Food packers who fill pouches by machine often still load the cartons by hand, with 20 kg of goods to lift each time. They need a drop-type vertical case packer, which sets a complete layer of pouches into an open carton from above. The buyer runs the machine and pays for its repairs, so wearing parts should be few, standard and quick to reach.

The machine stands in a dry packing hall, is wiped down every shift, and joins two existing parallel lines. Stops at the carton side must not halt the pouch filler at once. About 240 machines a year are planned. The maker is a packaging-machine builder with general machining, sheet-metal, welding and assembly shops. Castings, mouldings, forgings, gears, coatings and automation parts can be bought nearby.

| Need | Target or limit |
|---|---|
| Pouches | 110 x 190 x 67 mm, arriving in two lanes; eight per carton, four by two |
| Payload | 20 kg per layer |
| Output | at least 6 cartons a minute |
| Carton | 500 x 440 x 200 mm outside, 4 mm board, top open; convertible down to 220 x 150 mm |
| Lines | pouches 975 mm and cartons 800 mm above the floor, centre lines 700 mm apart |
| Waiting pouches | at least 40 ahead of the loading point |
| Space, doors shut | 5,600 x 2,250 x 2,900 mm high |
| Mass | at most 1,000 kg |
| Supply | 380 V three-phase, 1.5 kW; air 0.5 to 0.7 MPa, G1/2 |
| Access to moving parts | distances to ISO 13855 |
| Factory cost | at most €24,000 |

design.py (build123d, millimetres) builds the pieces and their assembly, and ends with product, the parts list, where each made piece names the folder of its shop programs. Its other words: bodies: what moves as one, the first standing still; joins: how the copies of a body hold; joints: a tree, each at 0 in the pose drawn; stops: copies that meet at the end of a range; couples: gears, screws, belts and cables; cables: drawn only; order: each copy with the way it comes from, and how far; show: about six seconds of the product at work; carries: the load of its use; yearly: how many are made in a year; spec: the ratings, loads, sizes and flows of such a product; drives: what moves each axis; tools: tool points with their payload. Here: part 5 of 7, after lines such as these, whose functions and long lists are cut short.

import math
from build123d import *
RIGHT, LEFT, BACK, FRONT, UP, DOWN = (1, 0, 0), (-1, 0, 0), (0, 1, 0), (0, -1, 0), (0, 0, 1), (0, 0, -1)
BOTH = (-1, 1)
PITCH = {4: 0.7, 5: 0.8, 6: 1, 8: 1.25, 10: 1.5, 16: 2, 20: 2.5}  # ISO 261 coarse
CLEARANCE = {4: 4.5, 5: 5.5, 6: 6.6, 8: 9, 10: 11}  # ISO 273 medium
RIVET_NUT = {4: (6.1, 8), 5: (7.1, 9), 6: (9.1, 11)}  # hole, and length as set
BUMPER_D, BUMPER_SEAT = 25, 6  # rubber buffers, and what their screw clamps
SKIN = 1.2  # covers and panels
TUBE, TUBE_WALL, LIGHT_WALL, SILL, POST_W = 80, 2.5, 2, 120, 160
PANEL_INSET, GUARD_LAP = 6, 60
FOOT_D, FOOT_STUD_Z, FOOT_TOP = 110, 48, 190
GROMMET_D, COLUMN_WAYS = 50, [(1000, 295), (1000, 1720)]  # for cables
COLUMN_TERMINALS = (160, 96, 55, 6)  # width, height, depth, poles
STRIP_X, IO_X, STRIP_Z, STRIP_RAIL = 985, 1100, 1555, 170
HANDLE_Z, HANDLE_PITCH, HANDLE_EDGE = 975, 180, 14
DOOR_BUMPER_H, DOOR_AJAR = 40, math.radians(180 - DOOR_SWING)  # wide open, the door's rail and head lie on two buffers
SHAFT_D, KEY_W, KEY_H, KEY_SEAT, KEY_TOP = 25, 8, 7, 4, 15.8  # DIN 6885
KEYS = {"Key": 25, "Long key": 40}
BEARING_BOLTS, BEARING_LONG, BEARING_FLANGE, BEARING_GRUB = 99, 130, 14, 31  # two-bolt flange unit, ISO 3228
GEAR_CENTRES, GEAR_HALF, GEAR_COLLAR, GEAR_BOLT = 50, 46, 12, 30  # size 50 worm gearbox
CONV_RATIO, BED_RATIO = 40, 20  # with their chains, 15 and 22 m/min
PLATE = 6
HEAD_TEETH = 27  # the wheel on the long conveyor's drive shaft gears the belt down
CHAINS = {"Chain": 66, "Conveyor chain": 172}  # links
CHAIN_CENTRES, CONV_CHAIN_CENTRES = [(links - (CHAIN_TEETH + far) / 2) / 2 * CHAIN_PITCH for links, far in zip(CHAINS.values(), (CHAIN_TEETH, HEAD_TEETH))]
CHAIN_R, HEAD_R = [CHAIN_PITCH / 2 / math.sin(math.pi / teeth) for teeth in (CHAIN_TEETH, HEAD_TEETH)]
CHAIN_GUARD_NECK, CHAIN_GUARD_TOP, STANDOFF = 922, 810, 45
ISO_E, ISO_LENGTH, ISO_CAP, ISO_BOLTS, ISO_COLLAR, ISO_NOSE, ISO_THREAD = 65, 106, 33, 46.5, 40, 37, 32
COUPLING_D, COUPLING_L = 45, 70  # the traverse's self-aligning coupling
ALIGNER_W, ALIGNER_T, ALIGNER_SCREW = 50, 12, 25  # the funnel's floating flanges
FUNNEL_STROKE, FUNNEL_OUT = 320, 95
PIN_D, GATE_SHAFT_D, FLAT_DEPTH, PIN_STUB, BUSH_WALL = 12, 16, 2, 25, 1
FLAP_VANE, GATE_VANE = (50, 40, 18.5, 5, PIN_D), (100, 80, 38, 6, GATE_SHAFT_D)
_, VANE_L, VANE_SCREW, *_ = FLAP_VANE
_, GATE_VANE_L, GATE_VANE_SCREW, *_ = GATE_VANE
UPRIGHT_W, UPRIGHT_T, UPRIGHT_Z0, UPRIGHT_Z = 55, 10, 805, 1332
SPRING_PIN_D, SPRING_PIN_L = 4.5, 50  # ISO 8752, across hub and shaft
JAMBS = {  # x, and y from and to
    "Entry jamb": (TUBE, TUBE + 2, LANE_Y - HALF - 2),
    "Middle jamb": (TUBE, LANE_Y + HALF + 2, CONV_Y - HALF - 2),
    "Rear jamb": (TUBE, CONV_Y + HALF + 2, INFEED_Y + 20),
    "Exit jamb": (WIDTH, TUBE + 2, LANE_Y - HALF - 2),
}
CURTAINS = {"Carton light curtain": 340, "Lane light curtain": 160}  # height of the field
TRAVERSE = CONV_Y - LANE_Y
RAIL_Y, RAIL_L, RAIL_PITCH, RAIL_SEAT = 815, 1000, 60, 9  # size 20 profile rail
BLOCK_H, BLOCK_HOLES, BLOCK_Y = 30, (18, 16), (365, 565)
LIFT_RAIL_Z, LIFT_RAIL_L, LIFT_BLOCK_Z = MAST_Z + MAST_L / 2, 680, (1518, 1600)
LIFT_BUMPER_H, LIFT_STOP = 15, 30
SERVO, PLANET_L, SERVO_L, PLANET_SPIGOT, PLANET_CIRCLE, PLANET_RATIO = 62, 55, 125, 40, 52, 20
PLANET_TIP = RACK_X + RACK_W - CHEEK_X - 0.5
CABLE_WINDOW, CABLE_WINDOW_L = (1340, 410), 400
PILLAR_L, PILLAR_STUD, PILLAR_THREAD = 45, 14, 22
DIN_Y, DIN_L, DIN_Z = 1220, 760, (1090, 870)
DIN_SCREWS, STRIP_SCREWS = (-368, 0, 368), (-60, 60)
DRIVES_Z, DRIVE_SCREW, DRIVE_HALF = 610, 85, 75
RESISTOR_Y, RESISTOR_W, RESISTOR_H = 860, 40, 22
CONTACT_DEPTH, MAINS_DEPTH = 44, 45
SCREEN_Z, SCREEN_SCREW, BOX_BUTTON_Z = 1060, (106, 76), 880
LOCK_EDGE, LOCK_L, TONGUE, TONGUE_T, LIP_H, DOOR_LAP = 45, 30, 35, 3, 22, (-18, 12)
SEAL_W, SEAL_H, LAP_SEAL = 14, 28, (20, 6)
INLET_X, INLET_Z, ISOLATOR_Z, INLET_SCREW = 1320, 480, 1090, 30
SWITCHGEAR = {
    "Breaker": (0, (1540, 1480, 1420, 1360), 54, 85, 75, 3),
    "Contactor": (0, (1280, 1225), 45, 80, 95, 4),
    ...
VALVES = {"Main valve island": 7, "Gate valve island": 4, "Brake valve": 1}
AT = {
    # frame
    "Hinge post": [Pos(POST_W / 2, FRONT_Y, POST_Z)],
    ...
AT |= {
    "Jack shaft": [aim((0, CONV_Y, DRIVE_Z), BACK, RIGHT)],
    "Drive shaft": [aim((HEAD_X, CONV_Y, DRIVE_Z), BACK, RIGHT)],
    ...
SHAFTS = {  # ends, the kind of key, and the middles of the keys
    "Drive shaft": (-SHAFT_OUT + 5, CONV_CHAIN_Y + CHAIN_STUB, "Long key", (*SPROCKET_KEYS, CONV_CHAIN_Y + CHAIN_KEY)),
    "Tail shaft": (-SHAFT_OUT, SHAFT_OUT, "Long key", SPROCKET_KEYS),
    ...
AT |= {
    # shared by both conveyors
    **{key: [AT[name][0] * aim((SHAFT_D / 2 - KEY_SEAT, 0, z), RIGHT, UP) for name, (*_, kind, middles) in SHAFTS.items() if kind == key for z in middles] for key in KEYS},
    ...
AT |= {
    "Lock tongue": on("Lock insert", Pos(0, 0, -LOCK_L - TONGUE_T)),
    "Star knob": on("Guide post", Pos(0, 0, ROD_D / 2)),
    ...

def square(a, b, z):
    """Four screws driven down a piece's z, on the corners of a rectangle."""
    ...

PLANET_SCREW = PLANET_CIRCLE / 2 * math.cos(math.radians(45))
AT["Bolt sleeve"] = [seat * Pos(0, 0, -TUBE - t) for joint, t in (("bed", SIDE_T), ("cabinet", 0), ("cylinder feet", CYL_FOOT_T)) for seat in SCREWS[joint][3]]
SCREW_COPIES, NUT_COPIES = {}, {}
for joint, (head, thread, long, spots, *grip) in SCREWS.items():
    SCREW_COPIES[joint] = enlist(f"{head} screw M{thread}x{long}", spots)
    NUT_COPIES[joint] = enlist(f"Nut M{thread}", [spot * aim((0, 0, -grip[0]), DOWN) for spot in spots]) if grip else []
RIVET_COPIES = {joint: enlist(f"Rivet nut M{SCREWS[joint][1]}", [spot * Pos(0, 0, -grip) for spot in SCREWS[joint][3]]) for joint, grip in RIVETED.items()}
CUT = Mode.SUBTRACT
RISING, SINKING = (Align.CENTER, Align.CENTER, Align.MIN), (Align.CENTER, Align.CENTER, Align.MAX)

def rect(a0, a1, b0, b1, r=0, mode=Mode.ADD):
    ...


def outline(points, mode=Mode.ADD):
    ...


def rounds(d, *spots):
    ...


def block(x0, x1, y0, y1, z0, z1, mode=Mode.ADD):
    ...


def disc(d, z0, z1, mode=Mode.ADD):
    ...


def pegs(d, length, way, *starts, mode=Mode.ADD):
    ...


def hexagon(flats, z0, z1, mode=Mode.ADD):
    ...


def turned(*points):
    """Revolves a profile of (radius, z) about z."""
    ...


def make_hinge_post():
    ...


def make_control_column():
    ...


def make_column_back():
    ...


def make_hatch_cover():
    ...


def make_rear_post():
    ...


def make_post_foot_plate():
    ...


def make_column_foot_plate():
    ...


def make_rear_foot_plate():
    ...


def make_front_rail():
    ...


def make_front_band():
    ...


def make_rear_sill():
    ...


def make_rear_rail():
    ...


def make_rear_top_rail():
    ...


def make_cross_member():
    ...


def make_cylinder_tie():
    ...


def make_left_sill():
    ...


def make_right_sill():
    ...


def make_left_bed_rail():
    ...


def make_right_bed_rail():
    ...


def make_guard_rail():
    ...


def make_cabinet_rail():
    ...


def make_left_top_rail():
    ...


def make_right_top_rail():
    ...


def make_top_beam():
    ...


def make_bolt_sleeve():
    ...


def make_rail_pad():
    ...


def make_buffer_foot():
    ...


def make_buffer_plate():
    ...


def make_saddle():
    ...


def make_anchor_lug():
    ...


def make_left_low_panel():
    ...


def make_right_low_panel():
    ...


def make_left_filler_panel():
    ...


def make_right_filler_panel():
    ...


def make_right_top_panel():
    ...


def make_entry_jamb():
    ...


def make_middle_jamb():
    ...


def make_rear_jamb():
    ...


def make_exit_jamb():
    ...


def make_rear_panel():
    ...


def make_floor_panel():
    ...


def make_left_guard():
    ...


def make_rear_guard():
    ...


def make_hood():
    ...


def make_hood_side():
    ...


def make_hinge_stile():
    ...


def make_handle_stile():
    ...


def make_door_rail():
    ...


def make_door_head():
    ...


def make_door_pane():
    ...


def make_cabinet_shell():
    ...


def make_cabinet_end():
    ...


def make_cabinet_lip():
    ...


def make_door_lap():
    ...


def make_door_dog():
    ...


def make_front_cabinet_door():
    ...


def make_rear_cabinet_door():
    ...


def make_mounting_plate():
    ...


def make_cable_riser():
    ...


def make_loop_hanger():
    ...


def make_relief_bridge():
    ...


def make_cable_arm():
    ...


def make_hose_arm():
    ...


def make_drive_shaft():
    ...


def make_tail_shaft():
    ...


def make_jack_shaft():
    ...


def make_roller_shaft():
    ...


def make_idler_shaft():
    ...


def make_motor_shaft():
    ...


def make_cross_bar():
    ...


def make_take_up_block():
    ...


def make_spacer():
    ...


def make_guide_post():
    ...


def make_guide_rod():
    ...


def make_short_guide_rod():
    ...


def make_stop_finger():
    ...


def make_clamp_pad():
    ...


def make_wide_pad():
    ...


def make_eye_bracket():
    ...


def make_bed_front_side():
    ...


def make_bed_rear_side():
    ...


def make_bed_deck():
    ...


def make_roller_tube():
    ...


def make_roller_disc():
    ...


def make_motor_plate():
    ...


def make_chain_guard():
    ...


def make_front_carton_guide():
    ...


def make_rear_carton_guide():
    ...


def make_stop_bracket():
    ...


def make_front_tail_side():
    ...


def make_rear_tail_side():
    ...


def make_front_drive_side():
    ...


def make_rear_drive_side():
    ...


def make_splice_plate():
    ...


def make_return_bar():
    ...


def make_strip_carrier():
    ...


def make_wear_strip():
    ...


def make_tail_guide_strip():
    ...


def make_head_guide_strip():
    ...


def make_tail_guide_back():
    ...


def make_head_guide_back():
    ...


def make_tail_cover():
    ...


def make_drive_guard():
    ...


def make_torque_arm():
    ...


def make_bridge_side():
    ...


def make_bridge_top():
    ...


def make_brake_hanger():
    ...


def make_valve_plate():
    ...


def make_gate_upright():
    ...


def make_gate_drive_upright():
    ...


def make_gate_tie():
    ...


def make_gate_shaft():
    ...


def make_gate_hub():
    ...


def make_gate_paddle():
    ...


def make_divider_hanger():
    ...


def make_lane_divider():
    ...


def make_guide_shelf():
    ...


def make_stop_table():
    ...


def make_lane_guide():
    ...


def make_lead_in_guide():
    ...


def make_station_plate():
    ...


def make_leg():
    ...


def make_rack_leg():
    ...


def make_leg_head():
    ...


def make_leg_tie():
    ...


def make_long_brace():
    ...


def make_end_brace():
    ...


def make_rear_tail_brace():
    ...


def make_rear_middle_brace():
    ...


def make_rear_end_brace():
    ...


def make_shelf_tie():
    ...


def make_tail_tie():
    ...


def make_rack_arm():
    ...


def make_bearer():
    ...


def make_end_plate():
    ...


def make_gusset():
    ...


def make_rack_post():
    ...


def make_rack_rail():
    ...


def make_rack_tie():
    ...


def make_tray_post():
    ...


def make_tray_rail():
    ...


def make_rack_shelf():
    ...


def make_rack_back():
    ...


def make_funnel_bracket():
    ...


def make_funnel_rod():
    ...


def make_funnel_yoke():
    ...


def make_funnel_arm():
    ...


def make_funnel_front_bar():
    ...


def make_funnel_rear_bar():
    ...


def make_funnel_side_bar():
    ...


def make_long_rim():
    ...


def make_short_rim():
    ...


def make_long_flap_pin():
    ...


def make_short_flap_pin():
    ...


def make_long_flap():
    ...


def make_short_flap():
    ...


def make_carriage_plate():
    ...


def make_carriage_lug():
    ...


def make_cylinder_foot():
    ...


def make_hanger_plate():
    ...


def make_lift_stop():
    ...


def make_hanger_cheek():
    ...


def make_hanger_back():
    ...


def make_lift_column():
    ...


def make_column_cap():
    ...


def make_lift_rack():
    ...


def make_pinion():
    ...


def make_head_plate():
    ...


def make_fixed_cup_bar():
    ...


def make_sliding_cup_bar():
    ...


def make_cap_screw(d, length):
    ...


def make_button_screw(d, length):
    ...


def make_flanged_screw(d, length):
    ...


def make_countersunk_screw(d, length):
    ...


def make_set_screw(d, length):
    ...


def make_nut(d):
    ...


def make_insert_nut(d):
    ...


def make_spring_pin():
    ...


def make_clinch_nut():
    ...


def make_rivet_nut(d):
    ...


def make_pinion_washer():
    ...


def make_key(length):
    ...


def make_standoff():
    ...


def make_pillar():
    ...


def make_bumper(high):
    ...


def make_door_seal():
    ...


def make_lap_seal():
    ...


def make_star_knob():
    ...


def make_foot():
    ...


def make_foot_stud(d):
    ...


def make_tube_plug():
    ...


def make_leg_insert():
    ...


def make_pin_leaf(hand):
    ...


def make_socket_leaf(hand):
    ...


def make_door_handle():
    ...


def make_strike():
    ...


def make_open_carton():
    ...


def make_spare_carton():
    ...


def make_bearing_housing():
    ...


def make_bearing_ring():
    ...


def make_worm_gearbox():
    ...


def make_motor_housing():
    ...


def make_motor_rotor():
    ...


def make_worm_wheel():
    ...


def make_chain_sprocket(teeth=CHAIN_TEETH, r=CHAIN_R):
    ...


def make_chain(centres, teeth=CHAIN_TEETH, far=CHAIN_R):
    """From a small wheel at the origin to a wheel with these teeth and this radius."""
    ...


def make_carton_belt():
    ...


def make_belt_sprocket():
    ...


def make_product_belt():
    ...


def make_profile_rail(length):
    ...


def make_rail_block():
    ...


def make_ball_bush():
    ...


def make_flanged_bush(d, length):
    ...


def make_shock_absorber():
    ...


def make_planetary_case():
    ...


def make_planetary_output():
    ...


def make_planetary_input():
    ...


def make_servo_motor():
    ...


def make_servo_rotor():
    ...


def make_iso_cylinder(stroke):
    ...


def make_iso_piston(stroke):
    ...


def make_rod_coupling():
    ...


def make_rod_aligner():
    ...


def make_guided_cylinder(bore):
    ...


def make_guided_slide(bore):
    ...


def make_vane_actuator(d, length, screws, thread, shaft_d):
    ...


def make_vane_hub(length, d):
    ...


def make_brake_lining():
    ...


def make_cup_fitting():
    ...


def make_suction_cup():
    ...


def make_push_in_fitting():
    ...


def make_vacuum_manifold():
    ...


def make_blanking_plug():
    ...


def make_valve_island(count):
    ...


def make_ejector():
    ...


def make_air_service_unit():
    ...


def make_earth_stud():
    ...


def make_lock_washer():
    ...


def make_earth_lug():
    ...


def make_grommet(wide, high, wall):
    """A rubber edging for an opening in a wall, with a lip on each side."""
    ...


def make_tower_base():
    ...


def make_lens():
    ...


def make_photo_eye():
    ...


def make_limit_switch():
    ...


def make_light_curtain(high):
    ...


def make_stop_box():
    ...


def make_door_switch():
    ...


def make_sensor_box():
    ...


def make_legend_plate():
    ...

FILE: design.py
def make_stop_button():
    with BuildPart() as button:
        turned((0, -16), (11, -16), (11, 0), (15, 0), (15, 11), (10, 11), (10, 20), (20, 22), (20, 33), (14, 39), (0, 39))
    return button.part


def make_selector_switch():
    with BuildPart() as switch:
        turned((0, -16), (11, -16), (11, 0), (15, 0), (15, 10), (12, 13), (0, 13))
        block(-3.5, 3.5, -12, 12, 12, 27)
    return switch.part


def make_buzzer():
    with BuildPart() as buzzer:
        turned((0, -40), (11, -40), (11, 0), (24, 0), (24, 22), (19, 28), (0, 28))
        with Locations((0, 0, 28)), PolarLocations(10, 6):
            Hole(2, 4)
    return buzzer.part


def make_cabinet_lock():
    with BuildPart() as lock:
        turned((7.05, 0.1 - LOCK_L), (11, 0.1 - LOCK_L), (11, 0), (15, 0), (13, 5), (9.05, 5), (9.05, -6), (7.05, -6))
        with BuildSketch(Plane.XY.offset(-6)):  # the quarter turn
            rect(-2, 10, -2, 10)
            Circle(9.05, mode=Mode.INTERSECT)
        extrude(amount=-8.2, mode=CUT)
    return lock.part


def make_lock_insert():
    with BuildPart() as insert:
        turned((0, -LOCK_L), (7, -LOCK_L), (7, -6), (9, -6), (9, -3), (0, -3))
        block(-3.5, 3.5, -3.5, 3.5, -3, 4)  # for a square key
        block(0, 8.7, -2, 2, -14, -6)
        block(-4, 4, -4, 4, 0.2 - LOCK_L - TONGUE_T, -LOCK_L)
        disc(6, -LOCK_L - TONGUE_T, 11 - LOCK_L, CUT)
    return insert.part


def make_lock_tongue():
    with BuildPart() as tongue:
        with BuildSketch():
            rect(-9, TONGUE, -9, 9, 4)
            Rectangle(8.1, 8.1, mode=CUT)
        extrude(amount=TONGUE_T)
        chamfer(tongue.faces().sort_by(Axis.Z)[-1].outer_wire().edges(), 1.5)  # lead-in
    return tongue.part


def make_ring_nut():
    with BuildPart() as nut:
        hexagon(27, -6, 0)
        disc(22, -6, 0, CUT)
    return nut.part


def make_contact_block():
    with BuildPart() as contacts:
        disc(30, -14, 0)
        block(-15, 15, -19, 19, -CONTACT_DEPTH, -14)
        disc(22, -15, 0, CUT)
        pegs(5.5, 3, UP, *[seat.position for seat in square(7, 12, -CONTACT_DEPTH)], mode=CUT)
    return contacts.part


def make_top_hat_rail(length, screws):
    half = [(13.5, 0), (13.5, 6.5), (17.5, 6.5), (17.5, 7.5), (12.5, 7.5), (12.5, 1)]  # EN 60715, 35 x 7.5
    with BuildPart() as rail:
        with BuildSketch(Plane.YZ):
            outline(half + [(-y, z) for y, z in half[::-1]])
        extrude(amount=length / 2, both=True)
        pegs(4.5, 1, UP, *[(x, 0, 0) for x in screws], mode=CUT)
    return rail.part


def make_rail_device(wide, high, deep, poles):
    """A device that clips on the top-hat rail, with a row of screw terminals on each shoulder."""
    with BuildPart() as device:
        block(-wide / 2, wide / 2, -high / 2, high / 2, 4, deep - 16)
        block(-wide / 2, wide / 2, 16 - high / 2, high / 2 - 16, deep - 16, deep)
        block(3 - wide / 2, wide / 2 - 3, -5, 5, deep, deep + 3)
        block(-wide, wide, -16.9, 16.9, 0, 7.5, CUT)
        block(-wide, wide, -17.5, 17.5, 6.5, 7.5, CUT)
        with Locations((0, 0, deep - 16)), GridLocations(wide / poles, high - 16, poles, 2):
            Box(0.6 * wide / poles, 8, 8, mode=CUT)
    return device.part


def make_column_terminals():
    wide, high, deep, poles = COLUMN_TERMINALS
    with BuildPart() as terminals:
        add(make_rail_device(*COLUMN_TERMINALS))
        with Locations((0, 0, deep)), GridLocations(0, (high - 32) / poles, 1, poles - 1):
            Box(wide, 3, 8, mode=CUT)  # grooves between the tiers
    return terminals.part


def make_motor_drive(wide, deep):
    with BuildPart() as drive:
        block(-wide / 2, wide / 2, -DRIVE_SCREW - 8, DRIVE_SCREW + 8, 0, 3)
        block(-wide / 2, wide / 2, -DRIVE_HALF, DRIVE_HALF, 3, deep)
        with Locations((0, 0, 22)), GridLocations(9, 0, int(wide // 9) - 1, 1):
            Box(5, 2 * DRIVE_HALF, 28, mode=CUT)  # heat sink
        block(8 - wide / 2, wide / 2 - 8, 35, 60, deep - 2, deep, CUT)  # display
        pegs(18, 8, UP, (0, 10, deep))
        pegs(4.5, 3, UP, *[(0, s * DRIVE_SCREW, 0) for s in BOTH], mode=CUT)
    return drive.part


def make_braking_resistor():
    with BuildPart() as resistor:
        Box(RESISTOR_W, 2 * DRIVE_HALF, RESISTOR_H, align=RISING)
        Box(RESISTOR_W, 2 * (DRIVE_SCREW + 8), 3, align=RISING)
        pegs(CLEARANCE[4], 3, UP, *[(0, s * DRIVE_SCREW, 0) for s in BOTH], mode=CUT)
    return resistor.part


def make_touchscreen():
    with BuildPart() as screen:
        with BuildSketch():
            RectangleRounded(230, 170, 6)
        extrude(amount=11)
        block(-94, 94, -67, 67, -32, 0)
        block(-78, 78, -46, 46, 10, 11, CUT)
        pegs(4, 8, UP, *[seat.position for seat in square(*SCREEN_SCREW, 0)], mode=CUT)
    return screen.part


def mains_flange():
    with BuildSketch() as face:
        RectangleRounded(76, 76, 6)
        rounds(4.5, *[(s * INLET_SCREW, s * INLET_SCREW) for s in BOTH])
    extrude(face.sketch, 8)
    disc(54, -MAINS_DEPTH, 0)


def make_mains_inlet():
    with BuildPart() as inlet:
        mains_flange()
        turned((28, 8), (31, 8), (31, 50), (28, 50))  # IEC 60309, 16 A, five poles
        with Locations((0, 0, 8)), PolarLocations(13, 5):
            Cylinder(2.5, 36, align=RISING)
    return inlet.part


def make_isolator():
    with BuildPart() as switch:
        mains_flange()
        disc(56, 8, 20)
        block(-7, 7, -30, 30, 20, 42)
    return switch.part


def placed(name, piece):
    return [place * piece for place in AT[name]]


if __name__ == "__main__":
    assembly = Compound(children=[
        *placed("Hinge post", make_hinge_post()),  # Hinge post
        *placed("Control column", make_control_column()),  # Control column
        *placed("Column back", make_column_back()),  # Column back
        *placed("Rear post", make_rear_post()),  # Rear post
        *placed("Post foot plate", make_post_foot_plate()),  # Post foot plate
        *placed("Column foot plate", make_column_foot_plate()),  # Column foot plate
        *placed("Rear foot plate", make_rear_foot_plate()),  # Rear foot plate
        *placed("Front rail", make_front_rail()),  # Front rail
        *placed("Front band", make_front_band()),  # Front band
        *placed("Left sill", make_left_sill()),  # Left sill
        *placed("Right sill", make_right_sill()),  # Right sill
        *placed("Left bed rail", make_left_bed_rail()),  # Left bed rail
        *placed("Right bed rail", make_right_bed_rail()),  # Right bed rail
        *placed("Guard rail", make_guard_rail()),  # Guard rail
        *placed("Cabinet rail", make_cabinet_rail()),  # Cabinet rail
        *placed("Left top rail", make_left_top_rail()),  # Left top rail
        *placed("Right top rail", make_right_top_rail()),  # Right top rail
        *placed("Top beam", make_top_beam()),  # Top beam
        *placed("Cylinder tie", make_cylinder_tie()),  # Cylinder tie
        *placed("Rear sill", make_rear_sill()),  # Rear sill
        *placed("Rear rail", make_rear_rail()),  # Rear rail
        *placed("Rear top rail", make_rear_top_rail()),  # Rear top rail
        *placed("Cross member", make_cross_member()),  # Cross member
        *placed("Rail pad", make_rail_pad()),  # Rail pad
        *placed("Buffer foot", make_buffer_foot()),  # Buffer foot
        *placed("Buffer plate", make_buffer_plate()),  # Buffer plate
        *placed("Saddle", make_saddle()),  # Saddle
        *placed("Anchor lug", make_anchor_lug()),  # Anchor lug
        *placed("Floor panel", make_floor_panel()),  # Floor panel
        *placed("Left low panel", make_left_low_panel()),  # Left low panel
        *placed("Right low panel", make_right_low_panel()),  # Right low panel
        *placed("Left filler panel", make_left_filler_panel()),  # Left filler panel
        *placed("Right filler panel", make_right_filler_panel()),  # Right filler panel
        *placed("Right top panel", make_right_top_panel()),  # Right top panel
        *placed("Rear panel", make_rear_panel()),  # Rear panel
        *placed("Left guard", make_left_guard()),  # Left guard
        *placed("Rear guard", make_rear_guard()),  # Rear guard
        *placed("Entry jamb", make_entry_jamb()),  # Entry jamb
        *placed("Middle jamb", make_middle_jamb()),  # Middle jamb
        *placed("Rear jamb", make_rear_jamb()),  # Rear jamb
        *placed("Exit jamb", make_exit_jamb()),  # Exit jamb
        *placed("Carton light curtain", make_light_curtain(CURTAINS["Carton light curtain"])),  # Carton light curtain
        *placed("Lane light curtain", make_light_curtain(CURTAINS["Lane light curtain"])),  # Lane light curtain
        *placed("Cabinet foot", make_foot()),  # Cabinet foot
        *placed("Cabinet foot stud", make_foot_stud(20)),  # Cabinet foot stud
        *placed("Lock nut M20", make_nut(20)),  # Lock nut M20
        *placed("Hood", make_hood()),  # Hood
        *placed("Hood side", make_hood_side()),  # Hood side
        *placed("Clinch nut", make_clinch_nut()),  # Clinch nut
        *placed("Tower base", make_tower_base()),  # Tower base
        *placed("Green lens", make_lens()),  # Green lens
        *placed("Amber lens", make_lens()),  # Amber lens
        *placed("Red lens", make_lens()),  # Red lens
        *placed("Hatch cover", make_hatch_cover()),  # Hatch cover
        *placed("Short top hat rail", make_top_hat_rail(STRIP_RAIL, STRIP_SCREWS)),  # Short top hat rail
        *placed("Column terminals", make_column_terminals()),  # Column terminals
        *placed("Sensor box", make_sensor_box()),  # Sensor box
        *placed("Legend plate", make_legend_plate()),  # Legend plate
        *placed("Selector switch", make_selector_switch()),  # Selector switch
        *placed("Stop button", make_stop_button()),  # Stop button
        *placed("Selector contacts", make_contact_block()),  # Selector contacts
        *placed("Stop contacts", make_contact_block()),  # Stop contacts
        *placed("Buzzer", make_buzzer()),  # Buzzer
        *placed("Ring nut", make_ring_nut()),  # Ring nut
        *placed("Hinge stile", make_hinge_stile()),  # Hinge stile
        *placed("Handle stile", make_handle_stile()),  # Handle stile
        *placed("Door rail", make_door_rail()),  # Door rail
        *placed("Door head", make_door_head()),  # Door head
        *placed("Door pane", make_door_pane()),  # Door pane
        *placed("Door handle", make_door_handle()),  # Door handle
        *placed("Strike", make_strike()),  # Strike
        *placed("Door switch", make_door_switch()),  # Door switch
        *placed("Door bumper", make_bumper(DOOR_BUMPER_H)),  # Door bumper
        *placed("Left pin leaf", make_pin_leaf(1)),  # Left pin leaf
        *placed("Left socket leaf", make_socket_leaf(1)),  # Left socket leaf
        *placed("Right pin leaf", make_pin_leaf(-1)),  # Right pin leaf
        *placed("Right socket leaf", make_socket_leaf(-1)),  # Right socket leaf
        *placed("Cabinet shell", make_cabinet_shell()),  # Cabinet shell
        *placed("Cabinet end", make_cabinet_end()),  # Cabinet end
        *placed("Mounting plate", make_mounting_plate()),  # Mounting plate
        *placed("Front cabinet door", make_front_cabinet_door()),  # Front cabinet door
        *placed("Rear cabinet door", make_rear_cabinet_door()),  # Rear cabinet door
        *placed("Touchscreen", make_touchscreen()),  # Touchscreen
        *placed("Cabinet lip", make_cabinet_lip()),  # Cabinet lip
        *placed("Door lap", make_door_lap()),  # Door lap
        *placed("Door dog", make_door_dog()),  # Door dog
        *placed("Door seal", make_door_seal()),  # Door seal
        *placed("Lap seal", make_lap_seal()),  # Lap seal
        *placed("Pillar", make_pillar()),  # Pillar
        *placed("Pillar nut", make_insert_nut(8)),  # Pillar nut
        *placed("Cabinet lock", make_cabinet_lock()),  # Cabinet lock
        *placed("Lock insert", make_lock_insert()),  # Lock insert
        *placed("Relief bridge", make_relief_bridge()),  # Relief bridge
        *placed("Cable riser", make_cable_riser()),  # Cable riser
        *placed("Loop hanger", make_loop_hanger()),  # Loop hanger
        *placed("Cable arm", make_cable_arm()),  # Cable arm
        *placed("Hose arm", make_hose_arm()),  # Hose arm
        *placed("Top hat rail", make_top_hat_rail(DIN_L, DIN_SCREWS)),  # Top hat rail
        *placed("Breaker", make_rail_device(*SWITCHGEAR["Breaker"][2:])),  # Breaker
        *placed("Contactor", make_rail_device(*SWITCHGEAR["Contactor"][2:])),  # Contactor
        *placed("Safety relay", make_rail_device(*SWITCHGEAR["Safety relay"][2:])),  # Safety relay
        *placed("Power supply", make_rail_device(*SWITCHGEAR["Power supply"][2:])),  # Power supply
        *placed("Controller", make_rail_device(*SWITCHGEAR["Controller"][2:])),  # Controller
        *placed("Terminal row", make_rail_device(*SWITCHGEAR["Terminal row"][2:])),  # Terminal row
        *placed("Frequency drive", make_motor_drive(72, 130)),  # Frequency drive
        *placed("Servo drive", make_motor_drive(50, 165)),  # Servo drive
        *placed("Braking resistor", make_braking_resistor()),  # Braking resistor
        *placed("Mains inlet", make_mains_inlet()),  # Mains inlet
        *placed("Earth stud", make_earth_stud()),  # Earth stud
        *placed("Window grommet", make_grommet(CABLE_WINDOW_L, GROMMET_D, PANEL_INSET + 2 * SKIN)),  # Window grommet
        *placed("Column grommet", make_grommet(GROMMET_D, GROMMET_D, TUBE_WALL)),  # Column grommet
        *placed("Panel grommet", make_grommet(GROMMET_D, GROMMET_D, SKIN)),  # Panel grommet
        *placed("Isolator", make_isolator()),  # Isolator
        *placed("Air service unit", make_air_service_unit()),  # Air service unit
        *placed("Main valve island", make_valve_island(VALVES["Main valve island"])),  # Main valve island
        *placed("Gate valve island", make_valve_island(VALVES["Gate valve island"])),  # Gate valve island
        *placed("Brake valve", make_valve_island(VALVES["Brake valve"])),  # Brake valve
        *placed("Ejector", make_ejector()),  # Ejector
        *placed("Drive shaft", make_drive_shaft()),  # Drive shaft
        *placed("Tail shaft", make_tail_shaft()),  # Tail shaft
        *placed("Jack shaft", make_jack_shaft()),  # Jack shaft
        *placed("Roller shaft", make_roller_shaft()),  # Roller shaft
        *placed("Idler shaft", make_idler_shaft()),  # Idler shaft
        *placed("Motor shaft", make_motor_shaft()),  # Motor shaft
        *placed("Key", make_key(KEYS["Key"])),  # Key
        *placed("Long key", make_key(KEYS["Long key"])),  # Long key
        *placed("Bearing housing", make_bearing_housing()),  # Bearing housing
        *placed("Bearing ring", make_bearing_ring()),  # Bearing ring
        *placed("Take up block", make_take_up_block()),  # Take up block
        *placed("Conveyor gearbox", make_worm_gearbox()),  # Conveyor gearbox
        *placed("Conveyor motor", make_motor_housing()),  # Conveyor motor
        *placed("Conveyor rotor", make_motor_rotor()),  # Conveyor rotor
        *placed("Bed gearbox", make_worm_gearbox()),  # Bed gearbox
        *placed("Bed motor", make_motor_housing()),  # Bed motor
        *placed("Bed rotor", make_motor_rotor()),  # Bed rotor
        *placed("Conveyor worm wheel", make_worm_wheel()),  # Conveyor worm wheel
        *placed("Bed worm wheel", make_worm_wheel()),  # Bed worm wheel
        *placed("Spacer", make_spacer()),  # Spacer
        *placed("Cross bar", make_cross_bar()),  # Cross bar
        *placed("Guide post", make_guide_post()),  # Guide post
        *placed("Short guide rod", make_short_guide_rod()),  # Short guide rod
        *placed("Guide rod", make_guide_rod()),  # Guide rod
        *placed("Stop cylinder", make_guided_cylinder(32)),  # Stop cylinder
        *placed("Stop slide", make_guided_slide(32)),  # Stop slide
        *placed("Eye bracket", make_eye_bracket()),  # Eye bracket
        *placed("Bed front side", make_bed_front_side()),  # Bed front side
        *placed("Bed rear side", make_bed_rear_side()),  # Bed rear side
        *placed("Bed deck", make_bed_deck()),  # Bed deck
        *placed("Carton belt", make_carton_belt()),  # Carton belt
        *placed("Roller tube", make_roller_tube()),  # Roller tube
        *placed("Roller disc", make_roller_disc()),  # Roller disc
        *placed("Motor plate", make_motor_plate()),  # Motor plate
        *placed("Chain sprocket", make_chain_sprocket()),  # Chain sprocket
        *placed("Head sprocket", make_chain_sprocket(HEAD_TEETH, HEAD_R)),  # Head sprocket
        *placed("Chain", make_chain(CHAIN_CENTRES)),  # Chain
        *placed("Standoff", make_standoff()),  # Standoff
        *placed("Chain guard", make_chain_guard()),  # Chain guard
        *placed("Front carton guide", make_front_carton_guide()),  # Front carton guide
        *placed("Rear carton guide", make_rear_carton_guide()),  # Rear carton guide
        *placed("Stop bracket", make_stop_bracket()),  # Stop bracket
        *placed("Stop finger", make_stop_finger()),  # Stop finger
        *placed("Clamp pad", make_clamp_pad()),  # Clamp pad
        *placed("Front tail side", make_front_tail_side()),  # Front tail side
        *placed("Rear tail side", make_rear_tail_side()),  # Rear tail side
        *placed("Front drive side", make_front_drive_side()),  # Front drive side
        *placed("Rear drive side", make_rear_drive_side()),  # Rear drive side
        *placed("Splice plate", make_splice_plate()),  # Splice plate
        *placed("Return bar", make_return_bar()),  # Return bar
        *placed("Wear strip", make_wear_strip()),  # Wear strip
        *placed("Strip carrier", make_strip_carrier()),  # Strip carrier
        *placed("Belt sprocket", make_belt_sprocket()),  # Belt sprocket
        *placed("Product belt", make_product_belt()),  # Product belt
        *placed("Conveyor chain", make_chain(CONV_CHAIN_CENTRES, HEAD_TEETH, HEAD_R)),  # Conveyor chain
        *placed("Drive guard", make_drive_guard()),  # Drive guard
        *placed("Tail cover", make_tail_cover()),  # Tail cover
        *placed("Stop box", make_stop_box()),  # Stop box
        *placed("Torque arm", make_torque_arm()),  # Torque arm
        *placed("Tail guide strip", make_tail_guide_strip()),  # Tail guide strip
        *placed("Head guide strip", make_head_guide_strip()),  # Head guide strip
        *placed("Tail guide back", make_tail_guide_back()),  # Tail guide back
        *placed("Head guide back", make_head_guide_back()),  # Head guide back
        *placed("Bridge side", make_bridge_side()),  # Bridge side
        *placed("Bridge top", make_bridge_top()),  # Bridge top
        *placed("Brake hanger", make_brake_hanger()),  # Brake hanger
        *placed("Brake cylinder", make_guided_cylinder(40)),  # Brake cylinder
        *placed("Brake slide", make_guided_slide(40)),  # Brake slide
        *placed("Wide pad", make_wide_pad()),  # Wide pad
        *placed("Valve plate", make_valve_plate()),  # Valve plate
        *placed("Gate upright", make_gate_upright()),  # Gate upright
        *placed("Gate drive upright", make_gate_drive_upright()),  # Gate drive upright
        *placed("Gate tie", make_gate_tie()),  # Gate tie
        *placed("Gate shaft", make_gate_shaft()),  # Gate shaft
        *placed("Divider hanger", make_divider_hanger()),  # Divider hanger
        *placed("Lane divider", make_lane_divider()),  # Lane divider
        *placed("Guide shelf", make_guide_shelf()),  # Guide shelf
        *placed("Stop table", make_stop_table()),  # Stop table
        *placed("Lane guide", make_lane_guide()),  # Lane guide
        *placed("Lead in guide", make_lead_in_guide()),  # Lead in guide
        *placed("Station plate", make_station_plate()),  # Station plate
        *placed("Photo eye", make_photo_eye()),  # Photo eye
        *placed("Open carton", make_open_carton()),  # Open carton
        *placed("Leg", make_leg()),  # Leg
        *placed("Rack leg", make_rack_leg()),  # Rack leg
        *placed("Leg head", make_leg_head()),  # Leg head
        *placed("Leg tie", make_leg_tie()),  # Leg tie
        *placed("Long brace", make_long_brace()),  # Long brace
        *placed("End brace", make_end_brace()),  # End brace
        *placed("Rear tail brace", make_rear_tail_brace()),  # Rear tail brace
        *placed("Rear middle brace", make_rear_middle_brace()),  # Rear middle brace
        *placed("Rear end brace", make_rear_end_brace()),  # Rear end brace
        *placed("Shelf tie", make_shelf_tie()),  # Shelf tie
        *placed("Tail tie", make_tail_tie()),  # Tail tie
        *placed("Rack arm", make_rack_arm()),  # Rack arm
        *placed("End plate", make_end_plate()),  # End plate
        *placed("Bearer", make_bearer()),  # Bearer
        *placed("Gusset", make_gusset()),  # Gusset
        *placed("Rack shelf", make_rack_shelf()),  # Rack shelf
        *placed("Rack post", make_rack_post()),  # Rack post
        *placed("Rack rail", make_rack_rail()),  # Rack rail
        *placed("Rack tie", make_rack_tie()),  # Rack tie
        *placed("Rack back", make_rack_back()),  # Rack back
        *placed("Tray post", make_tray_post()),  # Tray post
        *placed("Tray rail", make_tray_rail()),  # Tray rail
        *placed("Tube plug", make_tube_plug()),  # Tube plug
        *placed("Leg insert", make_leg_insert()),  # Leg insert
        *placed("Conveyor foot", make_foot()),  # Conveyor foot
        *placed("Conveyor foot stud", make_foot_stud(16)),  # Conveyor foot stud
        *placed("Lock nut M16", make_nut(16)),  # Lock nut M16
        *placed("Spare carton", make_spare_carton()),  # Spare carton
        *placed("Funnel bracket", make_funnel_bracket()),  # Funnel bracket
        *placed("Funnel cylinder", make_iso_cylinder(FUNNEL_STROKE)),  # Funnel cylinder
        *placed("Ball bush", make_ball_bush()),  # Ball bush
        *placed("Rod aligner", make_rod_aligner()),  # Rod aligner
        *placed("Funnel rod", make_funnel_rod()),  # Funnel rod
        *placed("Funnel yoke", make_funnel_yoke()),  # Funnel yoke
        *placed("Funnel arm", make_funnel_arm()),  # Funnel arm
        *placed("Funnel front bar", make_funnel_front_bar()),  # Funnel front bar
        *placed("Funnel rear bar", make_funnel_rear_bar()),  # Funnel rear bar
        *placed("Funnel side bar", make_funnel_side_bar()),  # Funnel side bar
        *placed("Long rim", make_long_rim()),  # Long rim
        *placed("Short rim", make_short_rim()),  # Short rim
        *placed("Long flap pin", make_long_flap_pin()),  # Long flap pin
        *placed("Short flap pin", make_short_flap_pin()),  # Short flap pin
        *placed("Traverse rail", make_profile_rail(RAIL_L)),  # Traverse rail
        *placed("Rail block", make_rail_block()),  # Rail block
        *placed("Carriage plate", make_carriage_plate()),  # Carriage plate
        *placed("Carriage lug", make_carriage_lug()),  # Carriage lug
        *placed("Traverse cylinder", make_iso_cylinder(TRAVERSE)),  # Traverse cylinder
        *placed("Cylinder foot", make_cylinder_foot()),  # Cylinder foot
        *placed("Shock absorber", make_shock_absorber()),  # Shock absorber
        *placed("Rod coupling", make_rod_coupling()),  # Rod coupling
        *placed("Rod nut", make_nut(16)),  # Rod nut
        *placed("Hanger plate", make_hanger_plate()),  # Hanger plate
        *placed("Hanger cheek", make_hanger_cheek()),  # Hanger cheek
        *placed("Hanger back", make_hanger_back()),  # Hanger back
        *placed("Lift stop", make_lift_stop()),  # Lift stop
        *placed("Lift bumper", make_bumper(LIFT_BUMPER_H)),  # Lift bumper
        *placed("Limit switch", make_limit_switch()),  # Limit switch
        *placed("Planetary case", make_planetary_case()),  # Planetary case
        *placed("Planetary output", make_planetary_output()),  # Planetary output
        *placed("Planetary input", make_planetary_input()),  # Planetary input
        *placed("Servo motor", make_servo_motor()),  # Servo motor
        *placed("Servo rotor", make_servo_rotor()),  # Servo rotor
        *placed("Pinion", make_pinion()),  # Pinion
        *placed("Pinion washer", make_pinion_washer()),  # Pinion washer
        *placed("Lift column", make_lift_column()),  # Lift column
        *placed("Column cap", make_column_cap()),  # Column cap
        *placed("Lift rail", make_profile_rail(LIFT_RAIL_L)),  # Lift rail
        *placed("Lift rack", make_lift_rack()),  # Lift rack
        *placed("Head plate", make_head_plate()),  # Head plate
        *placed("Fixed cup bar", make_fixed_cup_bar()),  # Fixed cup bar
        *placed("Sliding cup bar", make_sliding_cup_bar()),  # Sliding cup bar
        *placed("Grip cylinder", make_guided_cylinder(25)),  # Grip cylinder
        *placed("Cup fitting", make_cup_fitting()),  # Cup fitting
        *placed("Push in fitting", make_push_in_fitting()),  # Push in fitting
        *placed("Vacuum manifold", make_vacuum_manifold()),  # Vacuum manifold
        *placed("Blanking plug", make_blanking_plug()),  # Blanking plug
        *placed("Lock tongue", make_lock_tongue()),  # Lock tongue
        *placed("Star knob", make_star_knob()),  # Star knob
        *placed("Funnel piston", make_iso_piston(FUNNEL_STROKE)),  # Funnel piston
        *placed("Traverse piston", make_iso_piston(TRAVERSE)),  # Traverse piston
        *placed("Long flap", make_long_flap()),  # Long flap
        *placed("Short flap", make_short_flap()),  # Short flap
        *placed("Pin bush", make_flanged_bush(PIN_D, PLATE)),  # Pin bush
        *placed("Gate bush", make_flanged_bush(GATE_SHAFT_D, UPRIGHT_T)),  # Gate bush
        *placed("Vane actuator", make_vane_actuator(*FLAP_VANE)),  # Vane actuator
        *placed("Gate actuator", make_vane_actuator(*GATE_VANE)),  # Gate actuator
        *placed("Vane hub", make_vane_hub(VANE_L, PIN_D)),  # Vane hub
        *placed("Gate vane hub", make_vane_hub(GATE_VANE_L, GATE_SHAFT_D)),  # Gate vane hub
        *placed("Spring pin", make_spring_pin()),  # Spring pin
        *placed("Gate hub", make_gate_hub()),  # Gate hub
        *placed("Gate paddle", make_gate_paddle()),  # Gate paddle
        *placed("Grip slide", make_guided_slide(25)),  # Grip slide
        *placed("Suction cup", make_suction_cup()),  # Suction cup
        *placed("Rod lock nut", make_nut(16)),  # Rod lock nut
        *placed("Brake lining", make_brake_lining()),  # Brake lining
        *placed("Lock washer", make_lock_washer()),  # Lock washer
        *placed("Earth lug", make_earth_lug()),  # Earth lug
        *placed("Earth nut", make_insert_nut(6)),  # Earth nut
        *placed("Bolt sleeve", make_bolt_sleeve()),  # Bolt sleeve
        *placed("Rivet nut M6", make_rivet_nut(6)),  # Rivet nut M6
        *placed("Rivet nut M5", make_rivet_nut(5)),  # Rivet nut M5
        *placed("Rivet nut M4", make_rivet_nut(4)),  # Rivet nut M4
        *placed("Button screw M4x8", make_button_screw(4, 8)),  # Button screw M4x8
        *placed("Button screw M4x10", make_button_screw(4, 10)),  # Button screw M4x10
        *placed("Button screw M5x10", make_button_screw(5, 10)),  # Button screw M5x10
        *placed("Button screw M5x12", make_button_screw(5, 12)),  # Button screw M5x12
        *placed("Button screw M5x16", make_button_screw(5, 16)),  # Button screw M5x16
        *placed("Button screw M6x10", make_button_screw(6, 10)),  # Button screw M6x10
        *placed("Button screw M6x12", make_button_screw(6, 12)),  # Button screw M6x12
        *placed("Button screw M6x16", make_button_screw(6, 16)),  # Button screw M6x16
        *placed("Button screw M6x20", make_button_screw(6, 20)),  # Button screw M6x20
        *placed("Button screw M8x12", make_button_screw(8, 12)),  # Button screw M8x12
        *placed("Button screw M8x16", make_button_screw(8, 16)),  # Button screw M8x16
        *placed("Button screw M8x20", make_button_screw(8, 20)),  # Button screw M8x20
        *placed("Cap screw M4x16", make_cap_screw(4, 16)),  # Cap screw M4x16
        *placed("Cap screw M5x16", make_cap_screw(5, 16)),  # Cap screw M5x16
        *placed("Cap screw M5x20", make_cap_screw(5, 20)),  # Cap screw M5x20
        *placed("Cap screw M5x25", make_cap_screw(5, 25)),  # Cap screw M5x25
        *placed("Cap screw M5x35", make_cap_screw(5, 35)),  # Cap screw M5x35
        *placed("Cap screw M5x40", make_cap_screw(5, 40)),  # Cap screw M5x40
        *placed("Cap screw M5x45", make_cap_screw(5, 45)),  # Cap screw M5x45
        *placed("Cap screw M5x65", make_cap_screw(5, 65)),  # Cap screw M5x65
        *placed("Cap screw M6x10", make_cap_screw(6, 10)),  # Cap screw M6x10
        *placed("Cap screw M6x12", make_cap_screw(6, 12)),  # Cap screw M6x12
        *placed("Cap screw M6x16", make_cap_screw(6, 16)),  # Cap screw M6x16
        *placed("Cap screw M6x25", make_cap_screw(6, 25)),  # Cap screw M6x25
        *placed("Cap screw M6x30", make_cap_screw(6, 30)),  # Cap screw M6x30
        *placed("Cap screw M6x35", make_cap_screw(6, 35)),  # Cap screw M6x35
        *placed("Cap screw M6x90", make_cap_screw(6, 90)),  # Cap screw M6x90
        *placed("Cap screw M8x20", make_cap_screw(8, 20)),  # Cap screw M8x20
        *placed("Cap screw M8x25", make_cap_screw(8, 25)),  # Cap screw M8x25
        *placed("Cap screw M8x35", make_cap_screw(8, 35)),  # Cap screw M8x35
        *placed("Cap screw M8x45", make_cap_screw(8, 45)),  # Cap screw M8x45
        *placed("Cap screw M8x50", make_cap_screw(8, 50)),  # Cap screw M8x50
        *placed("Cap screw M8x60", make_cap_screw(8, 60)),  # Cap screw M8x60
        *placed("Cap screw M8x100", make_cap_screw(8, 100)),  # Cap screw M8x100
        *placed("Cap screw M10x30", make_cap_screw(10, 30)),  # Cap screw M10x30
        *placed("Countersunk screw M5x16", make_countersunk_screw(5, 16)),  # Countersunk screw M5x16
        *placed("Countersunk screw M6x16", make_countersunk_screw(6, 16)),  # Countersunk screw M6x16
        *placed("Countersunk screw M6x20", make_countersunk_screw(6, 20)),  # Countersunk screw M6x20
        *placed("Countersunk screw M6x30", make_countersunk_screw(6, 30)),  # Countersunk screw M6x30
        *placed("Countersunk screw M8x30", make_countersunk_screw(8, 30)),  # Countersunk screw M8x30
        *placed("Flanged screw M5x16", make_flanged_screw(5, 16)),  # Flanged screw M5x16
        *placed("Flanged screw M6x12", make_flanged_screw(6, 12)),  # Flanged screw M6x12
        *placed("Flanged screw M6x16", make_flanged_screw(6, 16)),  # Flanged screw M6x16
        *placed("Set screw M6x6", make_set_screw(6, 6)),  # Set screw M6x6
        *placed("Set screw M6x16", make_set_screw(6, 16)),  # Set screw M6x16
        *placed("Nut M4", make_insert_nut(4)),  # Nut M4

        *placed("Nut M8", make_insert_nut(8)),  # Nut M8
        *placed("Nut M10", make_insert_nut(10)),  # Nut M10
    ])


# ======== The product


def of(name, *numbers):
    """The numbered copies of a piece, or all of them."""
    return [f"{name}-{k}" for k in numbers or range(1, len(AT[name]) + 1)]


def every(*names):
    return [copy for name in names for copy in of(name)]


def fixings(*joints):
    return [copy for joint in joints for copy in SCREW_COPIES[joint] + NUT_COPIES[joint] + RIVET_COPIES.get(joint, [])]


def threads(d, length, way, *starts, pitch=None, male=False):
    points = [start.position if isinstance(start, Location) else Vector(start) for start in starts]
    return [{"male": male, "d": d, "pitch": pitch or PITCH[d], "from": list(p), "to": list(p + Vector(way) * length)} for p in points]


def unit(name, material, finish, grams, *tapped):
    return {"bought": name, "material": material, "finish": finish, "grams": grams, "threads": sum(tapped, [])}


STAINLESS, ALUMINIUM, STEEL, ACETAL = "stainless steel 304", "aluminium 6061-T6", "steel C45", "acetal (POM)"
BRUSHED, BLUE, GREEN = "stainless steel", "#1850c8", "#12a060"
ORIGIN = (0, 0, 0)

LEFT_RAILS = ("Left sill", "Left bed rail", "Guard rail", "Left top rail")
RIGHT_RAILS = ("Right sill", "Right bed rail", "Cabinet rail", "Right top rail")
REAR_RAILS = ("Rear sill", "Rear rail", "Rear top rail")
DOOR_BARS = ("Hinge stile", "Door rail", "Handle stile", "Door head")
FUNNEL_FRAME = ("Funnel yoke", "Funnel arm", "Funnel front bar", "Funnel rear bar", "Funnel side bar", "Long rim", "Short rim")
MADE = {  # by material and finish
    (STAINLESS, BRUSHED): (
        *("Hinge post", "Control column", "Column back", "Hatch cover", "Rear post", "Post foot plate", "Column foot plate", "Rear foot plate"),
        *("Front rail", "Front band", *LEFT_RAILS, *RIGHT_RAILS, *REAR_RAILS, "Top beam", "Cylinder tie", "Cross member", "Bolt sleeve", "Rail pad", "Buffer foot", "Buffer plate", "Saddle", "Anchor lug"),
        *("Floor panel", "Left low panel", "Right low panel", "Left filler panel", "Right filler panel", "Right top panel", "Rear panel", *JAMBS, "Hood", "Hood side"),
        *(*DOOR_BARS, "Cabinet shell", "Cabinet end", "Cabinet lip", "Front cabinet door", "Rear cabinet door", "Door lap", "Door dog", "Relief bridge", "Cable riser", "Loop hanger", "Cable arm", "Hose arm"),
        *(*SHAFTS, "Take up block", "Spacer", "Guide post", "Guide rod", "Short guide rod", "Eye bracket"),
        *("Bed front side", "Bed rear side", "Bed deck", "Roller tube", "Roller disc", "Motor plate", "Stop bracket"),
        *("Front tail side", "Rear tail side", "Front drive side", "Rear drive side", "Splice plate", "Return bar", "Torque arm", "Drive guard", "Tail cover"),
        *("Bridge side", "Bridge top", "Brake hanger", "Valve plate", "Gate shaft", "Divider hanger", "Guide shelf", "Lane guide", "Lead in guide", "Stop table", "Station plate"),
        *("Leg", "Rack leg", "Leg head", "Leg tie", "Long brace", "End brace", "Rear tail brace", "Rear middle brace", "Rear end brace", "Shelf tie", "Tail tie"),
        *("Rack arm", "End plate", "Bearer", "Gusset", "Rack shelf", "Rack post", "Rack rail", "Rack tie", "Rack back", "Tray post", "Tray rail"),
        *("Funnel bracket", *FUNNEL_FRAME, "Long flap pin", "Short flap pin", "Cylinder foot"),
    ),
    (ALUMINIUM, "aluminium"): (
        *("Rear carton guide", "Cross bar", "Tail guide back", "Head guide back", "Gate upright", "Gate drive upright", "Gate tie", "Wide pad"),
        *("Carriage plate", "Carriage lug", "Hanger plate", "Hanger cheek", "Hanger back", "Lift stop", "Column cap", "Head plate", "Fixed cup bar", "Sliding cup bar"),
    ),
    ("aluminium 6063-T6", "aluminium"): ("Lift column", "Strip carrier"),
    (ALUMINIUM, f"{GREEN} paint"): ("Front carton guide",),
    (STEEL, "blackened steel"): ("Lift rack", "Pinion"),
    ("hardened shaft steel", "steel"): ("Funnel rod",),
    ("steel DC01", "#e8b414 paint"): ("Chain guard",),
    ("galvanised steel DX51D", "zinc steel"): ("Mounting plate",),
    (ACETAL, "white plastic"): ("Long flap", "Short flap", "Gate hub", "Lane divider", "Stop finger", "Clamp pad"),
    (ALUMINIUM, "dark grey paint"): ("Gate paddle",),
    ("HDPE", f"{GREEN} plastic"): ("Tail guide strip", "Head guide strip"),
    ("HDPE", "white plastic"): ("Wear strip",),
    ("PC", "clear"): ("Left guard", "Rear guard", "Door pane"),
}

PLANETARY = f"planetary gearbox 60 mm, {PLANET_RATIO}:1, 40 N m, 64 N m peak"
SERVO_MOTOR = "AC servo motor 400 W 1.27 N m 3000 rpm with 24 V holding brake and batteryless multi-turn absolute encoder"
FLANGE_BEARING = "flange bearing unit FYTB 25"
LINEAR_GUIDE = "profile rail guide size 20"
VANE_ACTUATOR = "pneumatic vane actuator, 2 N m at 0.5 MPa, with adjustable end stops"
GATE_ACTUATOR = "pneumatic double-vane actuator, 30 N m at 0.5 MPa, with adjustable end stops"
TOWER = "signal tower 24 V 3 W, three LED tiers"
EMERGENCY_STOP = "emergency stop button 22 mm with two break contacts, 24 V 3 A"
SELECTOR = "selector switch 22 mm with two make contacts, 24 V 3 A"
VALVE_KINDS = {
    "Main valve island": "four 5/2, one 5/2 with pressure regulator, two 5/3 with piloted non-return valves",
    "Gate valve island": "5/2",
    "Brake valve": "5/2 with pressure regulator",
}
CABINET_LOCK = "quarter-turn cabinet lock with friction brake"
HINGE = "weld-on lift-off hinge 80 x 12"
SUCTION_CUP = "bellows suction cup 60 with G1/4 fitting and a flow valve that shuts while the cup is open"
BOUGHT = {
    "Lock nut M20": {"bought": "ISO4035 M20"},
    "Lock nut M16": {"bought": "ISO4035 M16"},
    **dict.fromkeys(("Rod nut", "Rod lock nut"), {"bought": "ISO4035 M16x1.5"}),
    "Earth nut": {"bought": "ISO10511 M6"},
    "Pillar nut": {"bought": "ISO10511 M8"},
    "Clinch nut": {"bought": "CLINCH M6", "material": "stainless steel 420", "finish": BRUSHED},  # the hardened kind, for stainless sheet
    **{f"Rivet nut M{d}": unit(f"blind rivet nut M{d}, countersunk, knurled", STAINLESS, BRUSHED, d - 3, threads(d, d + 1, UP, (0, 0, -length))) for d, (_, length) in RIVET_NUT.items()},
    "Spring pin": unit(f"slotted pin ISO 8752 {SPRING_PIN_D}x{SPRING_PIN_L}", "stainless spring steel 301", BRUSHED, 4),
    **{name: unit(f"parallel key DIN 6885 A {KEY_W}x{KEY_H}x{length}", STEEL, "steel", 0.4 * length) for name, length in KEYS.items()},
    "Pinion washer": unit("large washer ISO 7093 M6", STAINLESS, BRUSHED, 3),
    "Standoff": unit("hexagon standoff M6 x 45, male and female", STAINLESS, BRUSHED, 29, threads(6, PLATE, DOWN, ORIGIN, male=True), threads(6, 14, DOWN, (0, 0, STANDOFF))),
    "Pillar": unit("hexagon standoff M8 x 45, male and female", STAINLESS, BRUSHED, 85, threads(8, PILLAR_THREAD, UP, ORIGIN), threads(8, PILLAR_STUD, UP, (0, 0, PILLAR_L), male=True)),
    **{name: unit(f"rubber buffer {BUMPER_D} x {high} with a moulded-in washer", "rubber", "black rubber", high / 2) for name, high in (("Door bumper", DOOR_BUMPER_H), ("Lift bumper", LIFT_BUMPER_H))},
    "Door seal": unit(f"self-adhesive hollow sponge seal {SEAL_W} x {SEAL_H}", "rubber EPDM", "black rubber", 240),
    "Lap seal": unit("self-adhesive sponge strip 20 x 6", "rubber EPDM", "black rubber", 16),
    "Star knob": unit("star knob 46 with stud M8 x 20", "PA6", "black plastic", 32, threads(8, 20, UP, ORIGIN, male=True)),
    **{
        f"{where} foot{part}": unit(f"levelling foot M{d} with swivel base {FOOT_D}", *rest)
        for where, d in (("Cabinet", 20), ("Conveyor", 16))
        for part, *rest in (("", "PA6-GF30", "black plastic", 260), (" stud", STAINLESS, BRUSHED, 20 * d, threads(d, FOOT_TOP - FOOT_STUD_Z, DOWN, (0, 0, FOOT_TOP), male=True)))
    },
    "Leg insert": unit("threaded tube insert 50 x 2, M16", "PA6-GF30", "black plastic", 110, threads(16, 40, DOWN, (0, 0, 4))),
    "Tube plug": unit("ribbed tube plug 40 x 2", "LDPE", "black plastic", 10),
    **{f"{hand} {leaf} leaf": unit(f"{HINGE}, {hand.lower()} hand", STAINLESS, BRUSHED, 55) for hand in ("Left", "Right") for leaf in ("pin", "socket")},
    "Door handle": unit("bridge handle 180, M6", "PA6-GF30", f"{BLUE} plastic", 130, threads(6, 14, UP, *[(s * HANDLE_PITCH / 2, 0, 0) for s in BOTH])),
    "Strike": unit("coded strike disc 20 x 4", "stainless steel 430", BRUSHED, 8),
    "Door switch": unit("magnetic safety switch 24 V with holding magnet 40 N", "PBT-GF30", "#1c2870 plastic", 75),
    "Open carton": {**unit("corrugated carton 500 x 440", "card", "#b98a55 paint", 520), "prop": True},
    "Spare carton": {**unit("corrugated carton 480 x 330", "card", "#b07a48 paint", 560), "prop": True},
    # conveyor drives
    "Bearing housing": unit(FLANGE_BEARING, "cast iron", "grey paint", 480),
    "Bearing ring": unit(FLANGE_BEARING, "bearing steel 100Cr6", "steel", 130, threads(6, 4.4, BACK, (0, SHAFT_D / 2, BEARING_GRUB))),
    **{
        f"{owner} {part}": unit(f"worm gearbox size 50, {ratio}:1, with three-phase motor 380 V 370 W 1370 rpm", *rest)
        for owner, ratio in (("Conveyor", CONV_RATIO), ("Bed", BED_RATIO))
        for part, *rest in (
            ("gearbox", "aluminium A380", "aluminium", 2400, *[threads(8, 13, (0, -s, 0), *[(a * GEAR_BOLT, s * GEAR_HALF, b * GEAR_BOLT) for a in BOTH for b in BOTH]) for s in BOTH]),
            ("motor", "aluminium A380", "#1a3f9c paint", 4200),
            ("rotor", STEEL, "steel", 2100),
            ("worm wheel", "phosphor bronze", "steel", 1100, threads(6, 7.5, BACK, (0, SHAFT_D / 2, -GEAR_HALF - GEAR_COLLAR / 2))),
        )
    },
    "Chain sprocket": unit("sprocket 08B-1, 19 teeth, bore 25 with keyway", STEEL, "steel", 590, threads(6, 17.5, BACK, (0, SHAFT_D / 2, 14))),
    "Head sprocket": unit(f"sprocket 08B-1, {HEAD_TEETH} teeth, bore 25 with keyway", STEEL, "steel", 860, threads(6, 17.5, BACK, (0, SHAFT_D / 2, 14))),
    **{name: unit(f"roller chain 08B-1, {links} links, with a connecting link", STEEL, "blackened steel", 9 * links) for name, links in CHAINS.items()},
    "Carton belt": unit("conveyor belt 440 x 3, laced with a hinge pin", "rubber", "#7c9c6c plastic", 3400),
    "Belt sprocket": unit("sprocket for modular belt, 24 teeth, bore 25 with keyway", ACETAL, "white plastic", 620, threads(6, 17.5, BACK, (0, SHAFT_D / 2, 22))),
    "Product belt": unit("modular plastic belt, pitch 25.4, 500 wide, with guide tabs and free rollers in its top", "PP", "#2a78c8 plastic", 28000),
    # guides and the lift's drive
    "Traverse rail": unit(LINEAR_GUIDE, "bearing steel 100Cr6", "steel", 2210),
    "Lift rail": unit(LINEAR_GUIDE, "bearing steel 100Cr6", "steel", 1500),
    "Rail block": unit(LINEAR_GUIDE, "bearing steel 100Cr6", "steel", 300, threads(5, 6.5, DOWN, *square(*BLOCK_HOLES, BLOCK_H))),
    "Ball bush": unit("flanged linear ball bush LMF25LUU", "bearing steel 100Cr6", "steel", 540),
    "Pin bush": unit("flanged polymer plain bearing 12 x 14 x 6", "PA6", "dark grey plastic", 1),
    "Gate bush": unit("flanged polymer plain bearing 16 x 18 x 10", "PA6", "dark grey plastic", 1),
    "Rod coupling": unit(
        "self-aligning rod coupler M16 x 1.5, 2 mm of radial and 4 degrees of angular play", STEEL, "zinc steel", 600,
        threads(16, ISO_THREAD, DOWN, ORIGIN, pitch=1.5, male=True), threads(16, ISO_THREAD, DOWN, (0, 0, COUPLING_L), pitch=1.5),
    ),
    "Rod aligner": unit("floating rod flange M16 x 1.5, 0.7 mm of radial play", STEEL, "zinc steel", 290, threads(16, ALIGNER_T, UP, ORIGIN, pitch=1.5)),
    "Shock absorber": unit("hydraulic shock absorber M20 x 1.5, stroke 15, 58 J", STEEL, "blackened steel", 220, threads(20, 93, UP, (0, 0, -105), pitch=1.5, male=True)),
    "Planetary case": unit(
        PLANETARY, STEEL, "#3f7f4f paint", 900, threads(5, 10, DOWN, *square(PLANET_SCREW, PLANET_SCREW, 0)), threads(5, 10, UP, *square(25, 25, -PLANET_L))
    ),
    "Planetary output": unit(PLANETARY, "alloy steel 42CrMo4", "steel", 180, threads(6, 17, DOWN, (0, 0, PLANET_TIP))),
    "Planetary input": unit(PLANETARY, "alloy steel 42CrMo4", "steel", 80),
    "Servo motor": unit(SERVO_MOTOR, "aluminium A380", "black paint", 1200),
    "Servo rotor": unit(SERVO_MOTOR, STEEL, "steel", 480),
    # air
    **{
        f"{name} {part}": unit(f"air cylinder ISO 15552, 50 x {stroke}, cushioned, with two reed switches", *rest)
        for name, stroke in (("Funnel", FUNNEL_STROKE), ("Traverse", TRAVERSE))
        for part, *rest in (
            ("cylinder", ALUMINIUM, "aluminium", 850 + 3 * stroke, *[threads(8, 17, way, *square(ISO_BOLTS / 2, ISO_BOLTS / 2, z)) for z, way in ((0, DOWN), (-ISO_LENGTH - stroke, UP))]),
            ("piston", STEEL, "chrome", 360 + 2.5 * stroke, threads(16, ISO_THREAD, UP, (0, 0, ISO_NOSE), pitch=1.5, male=True)),
        )
    },
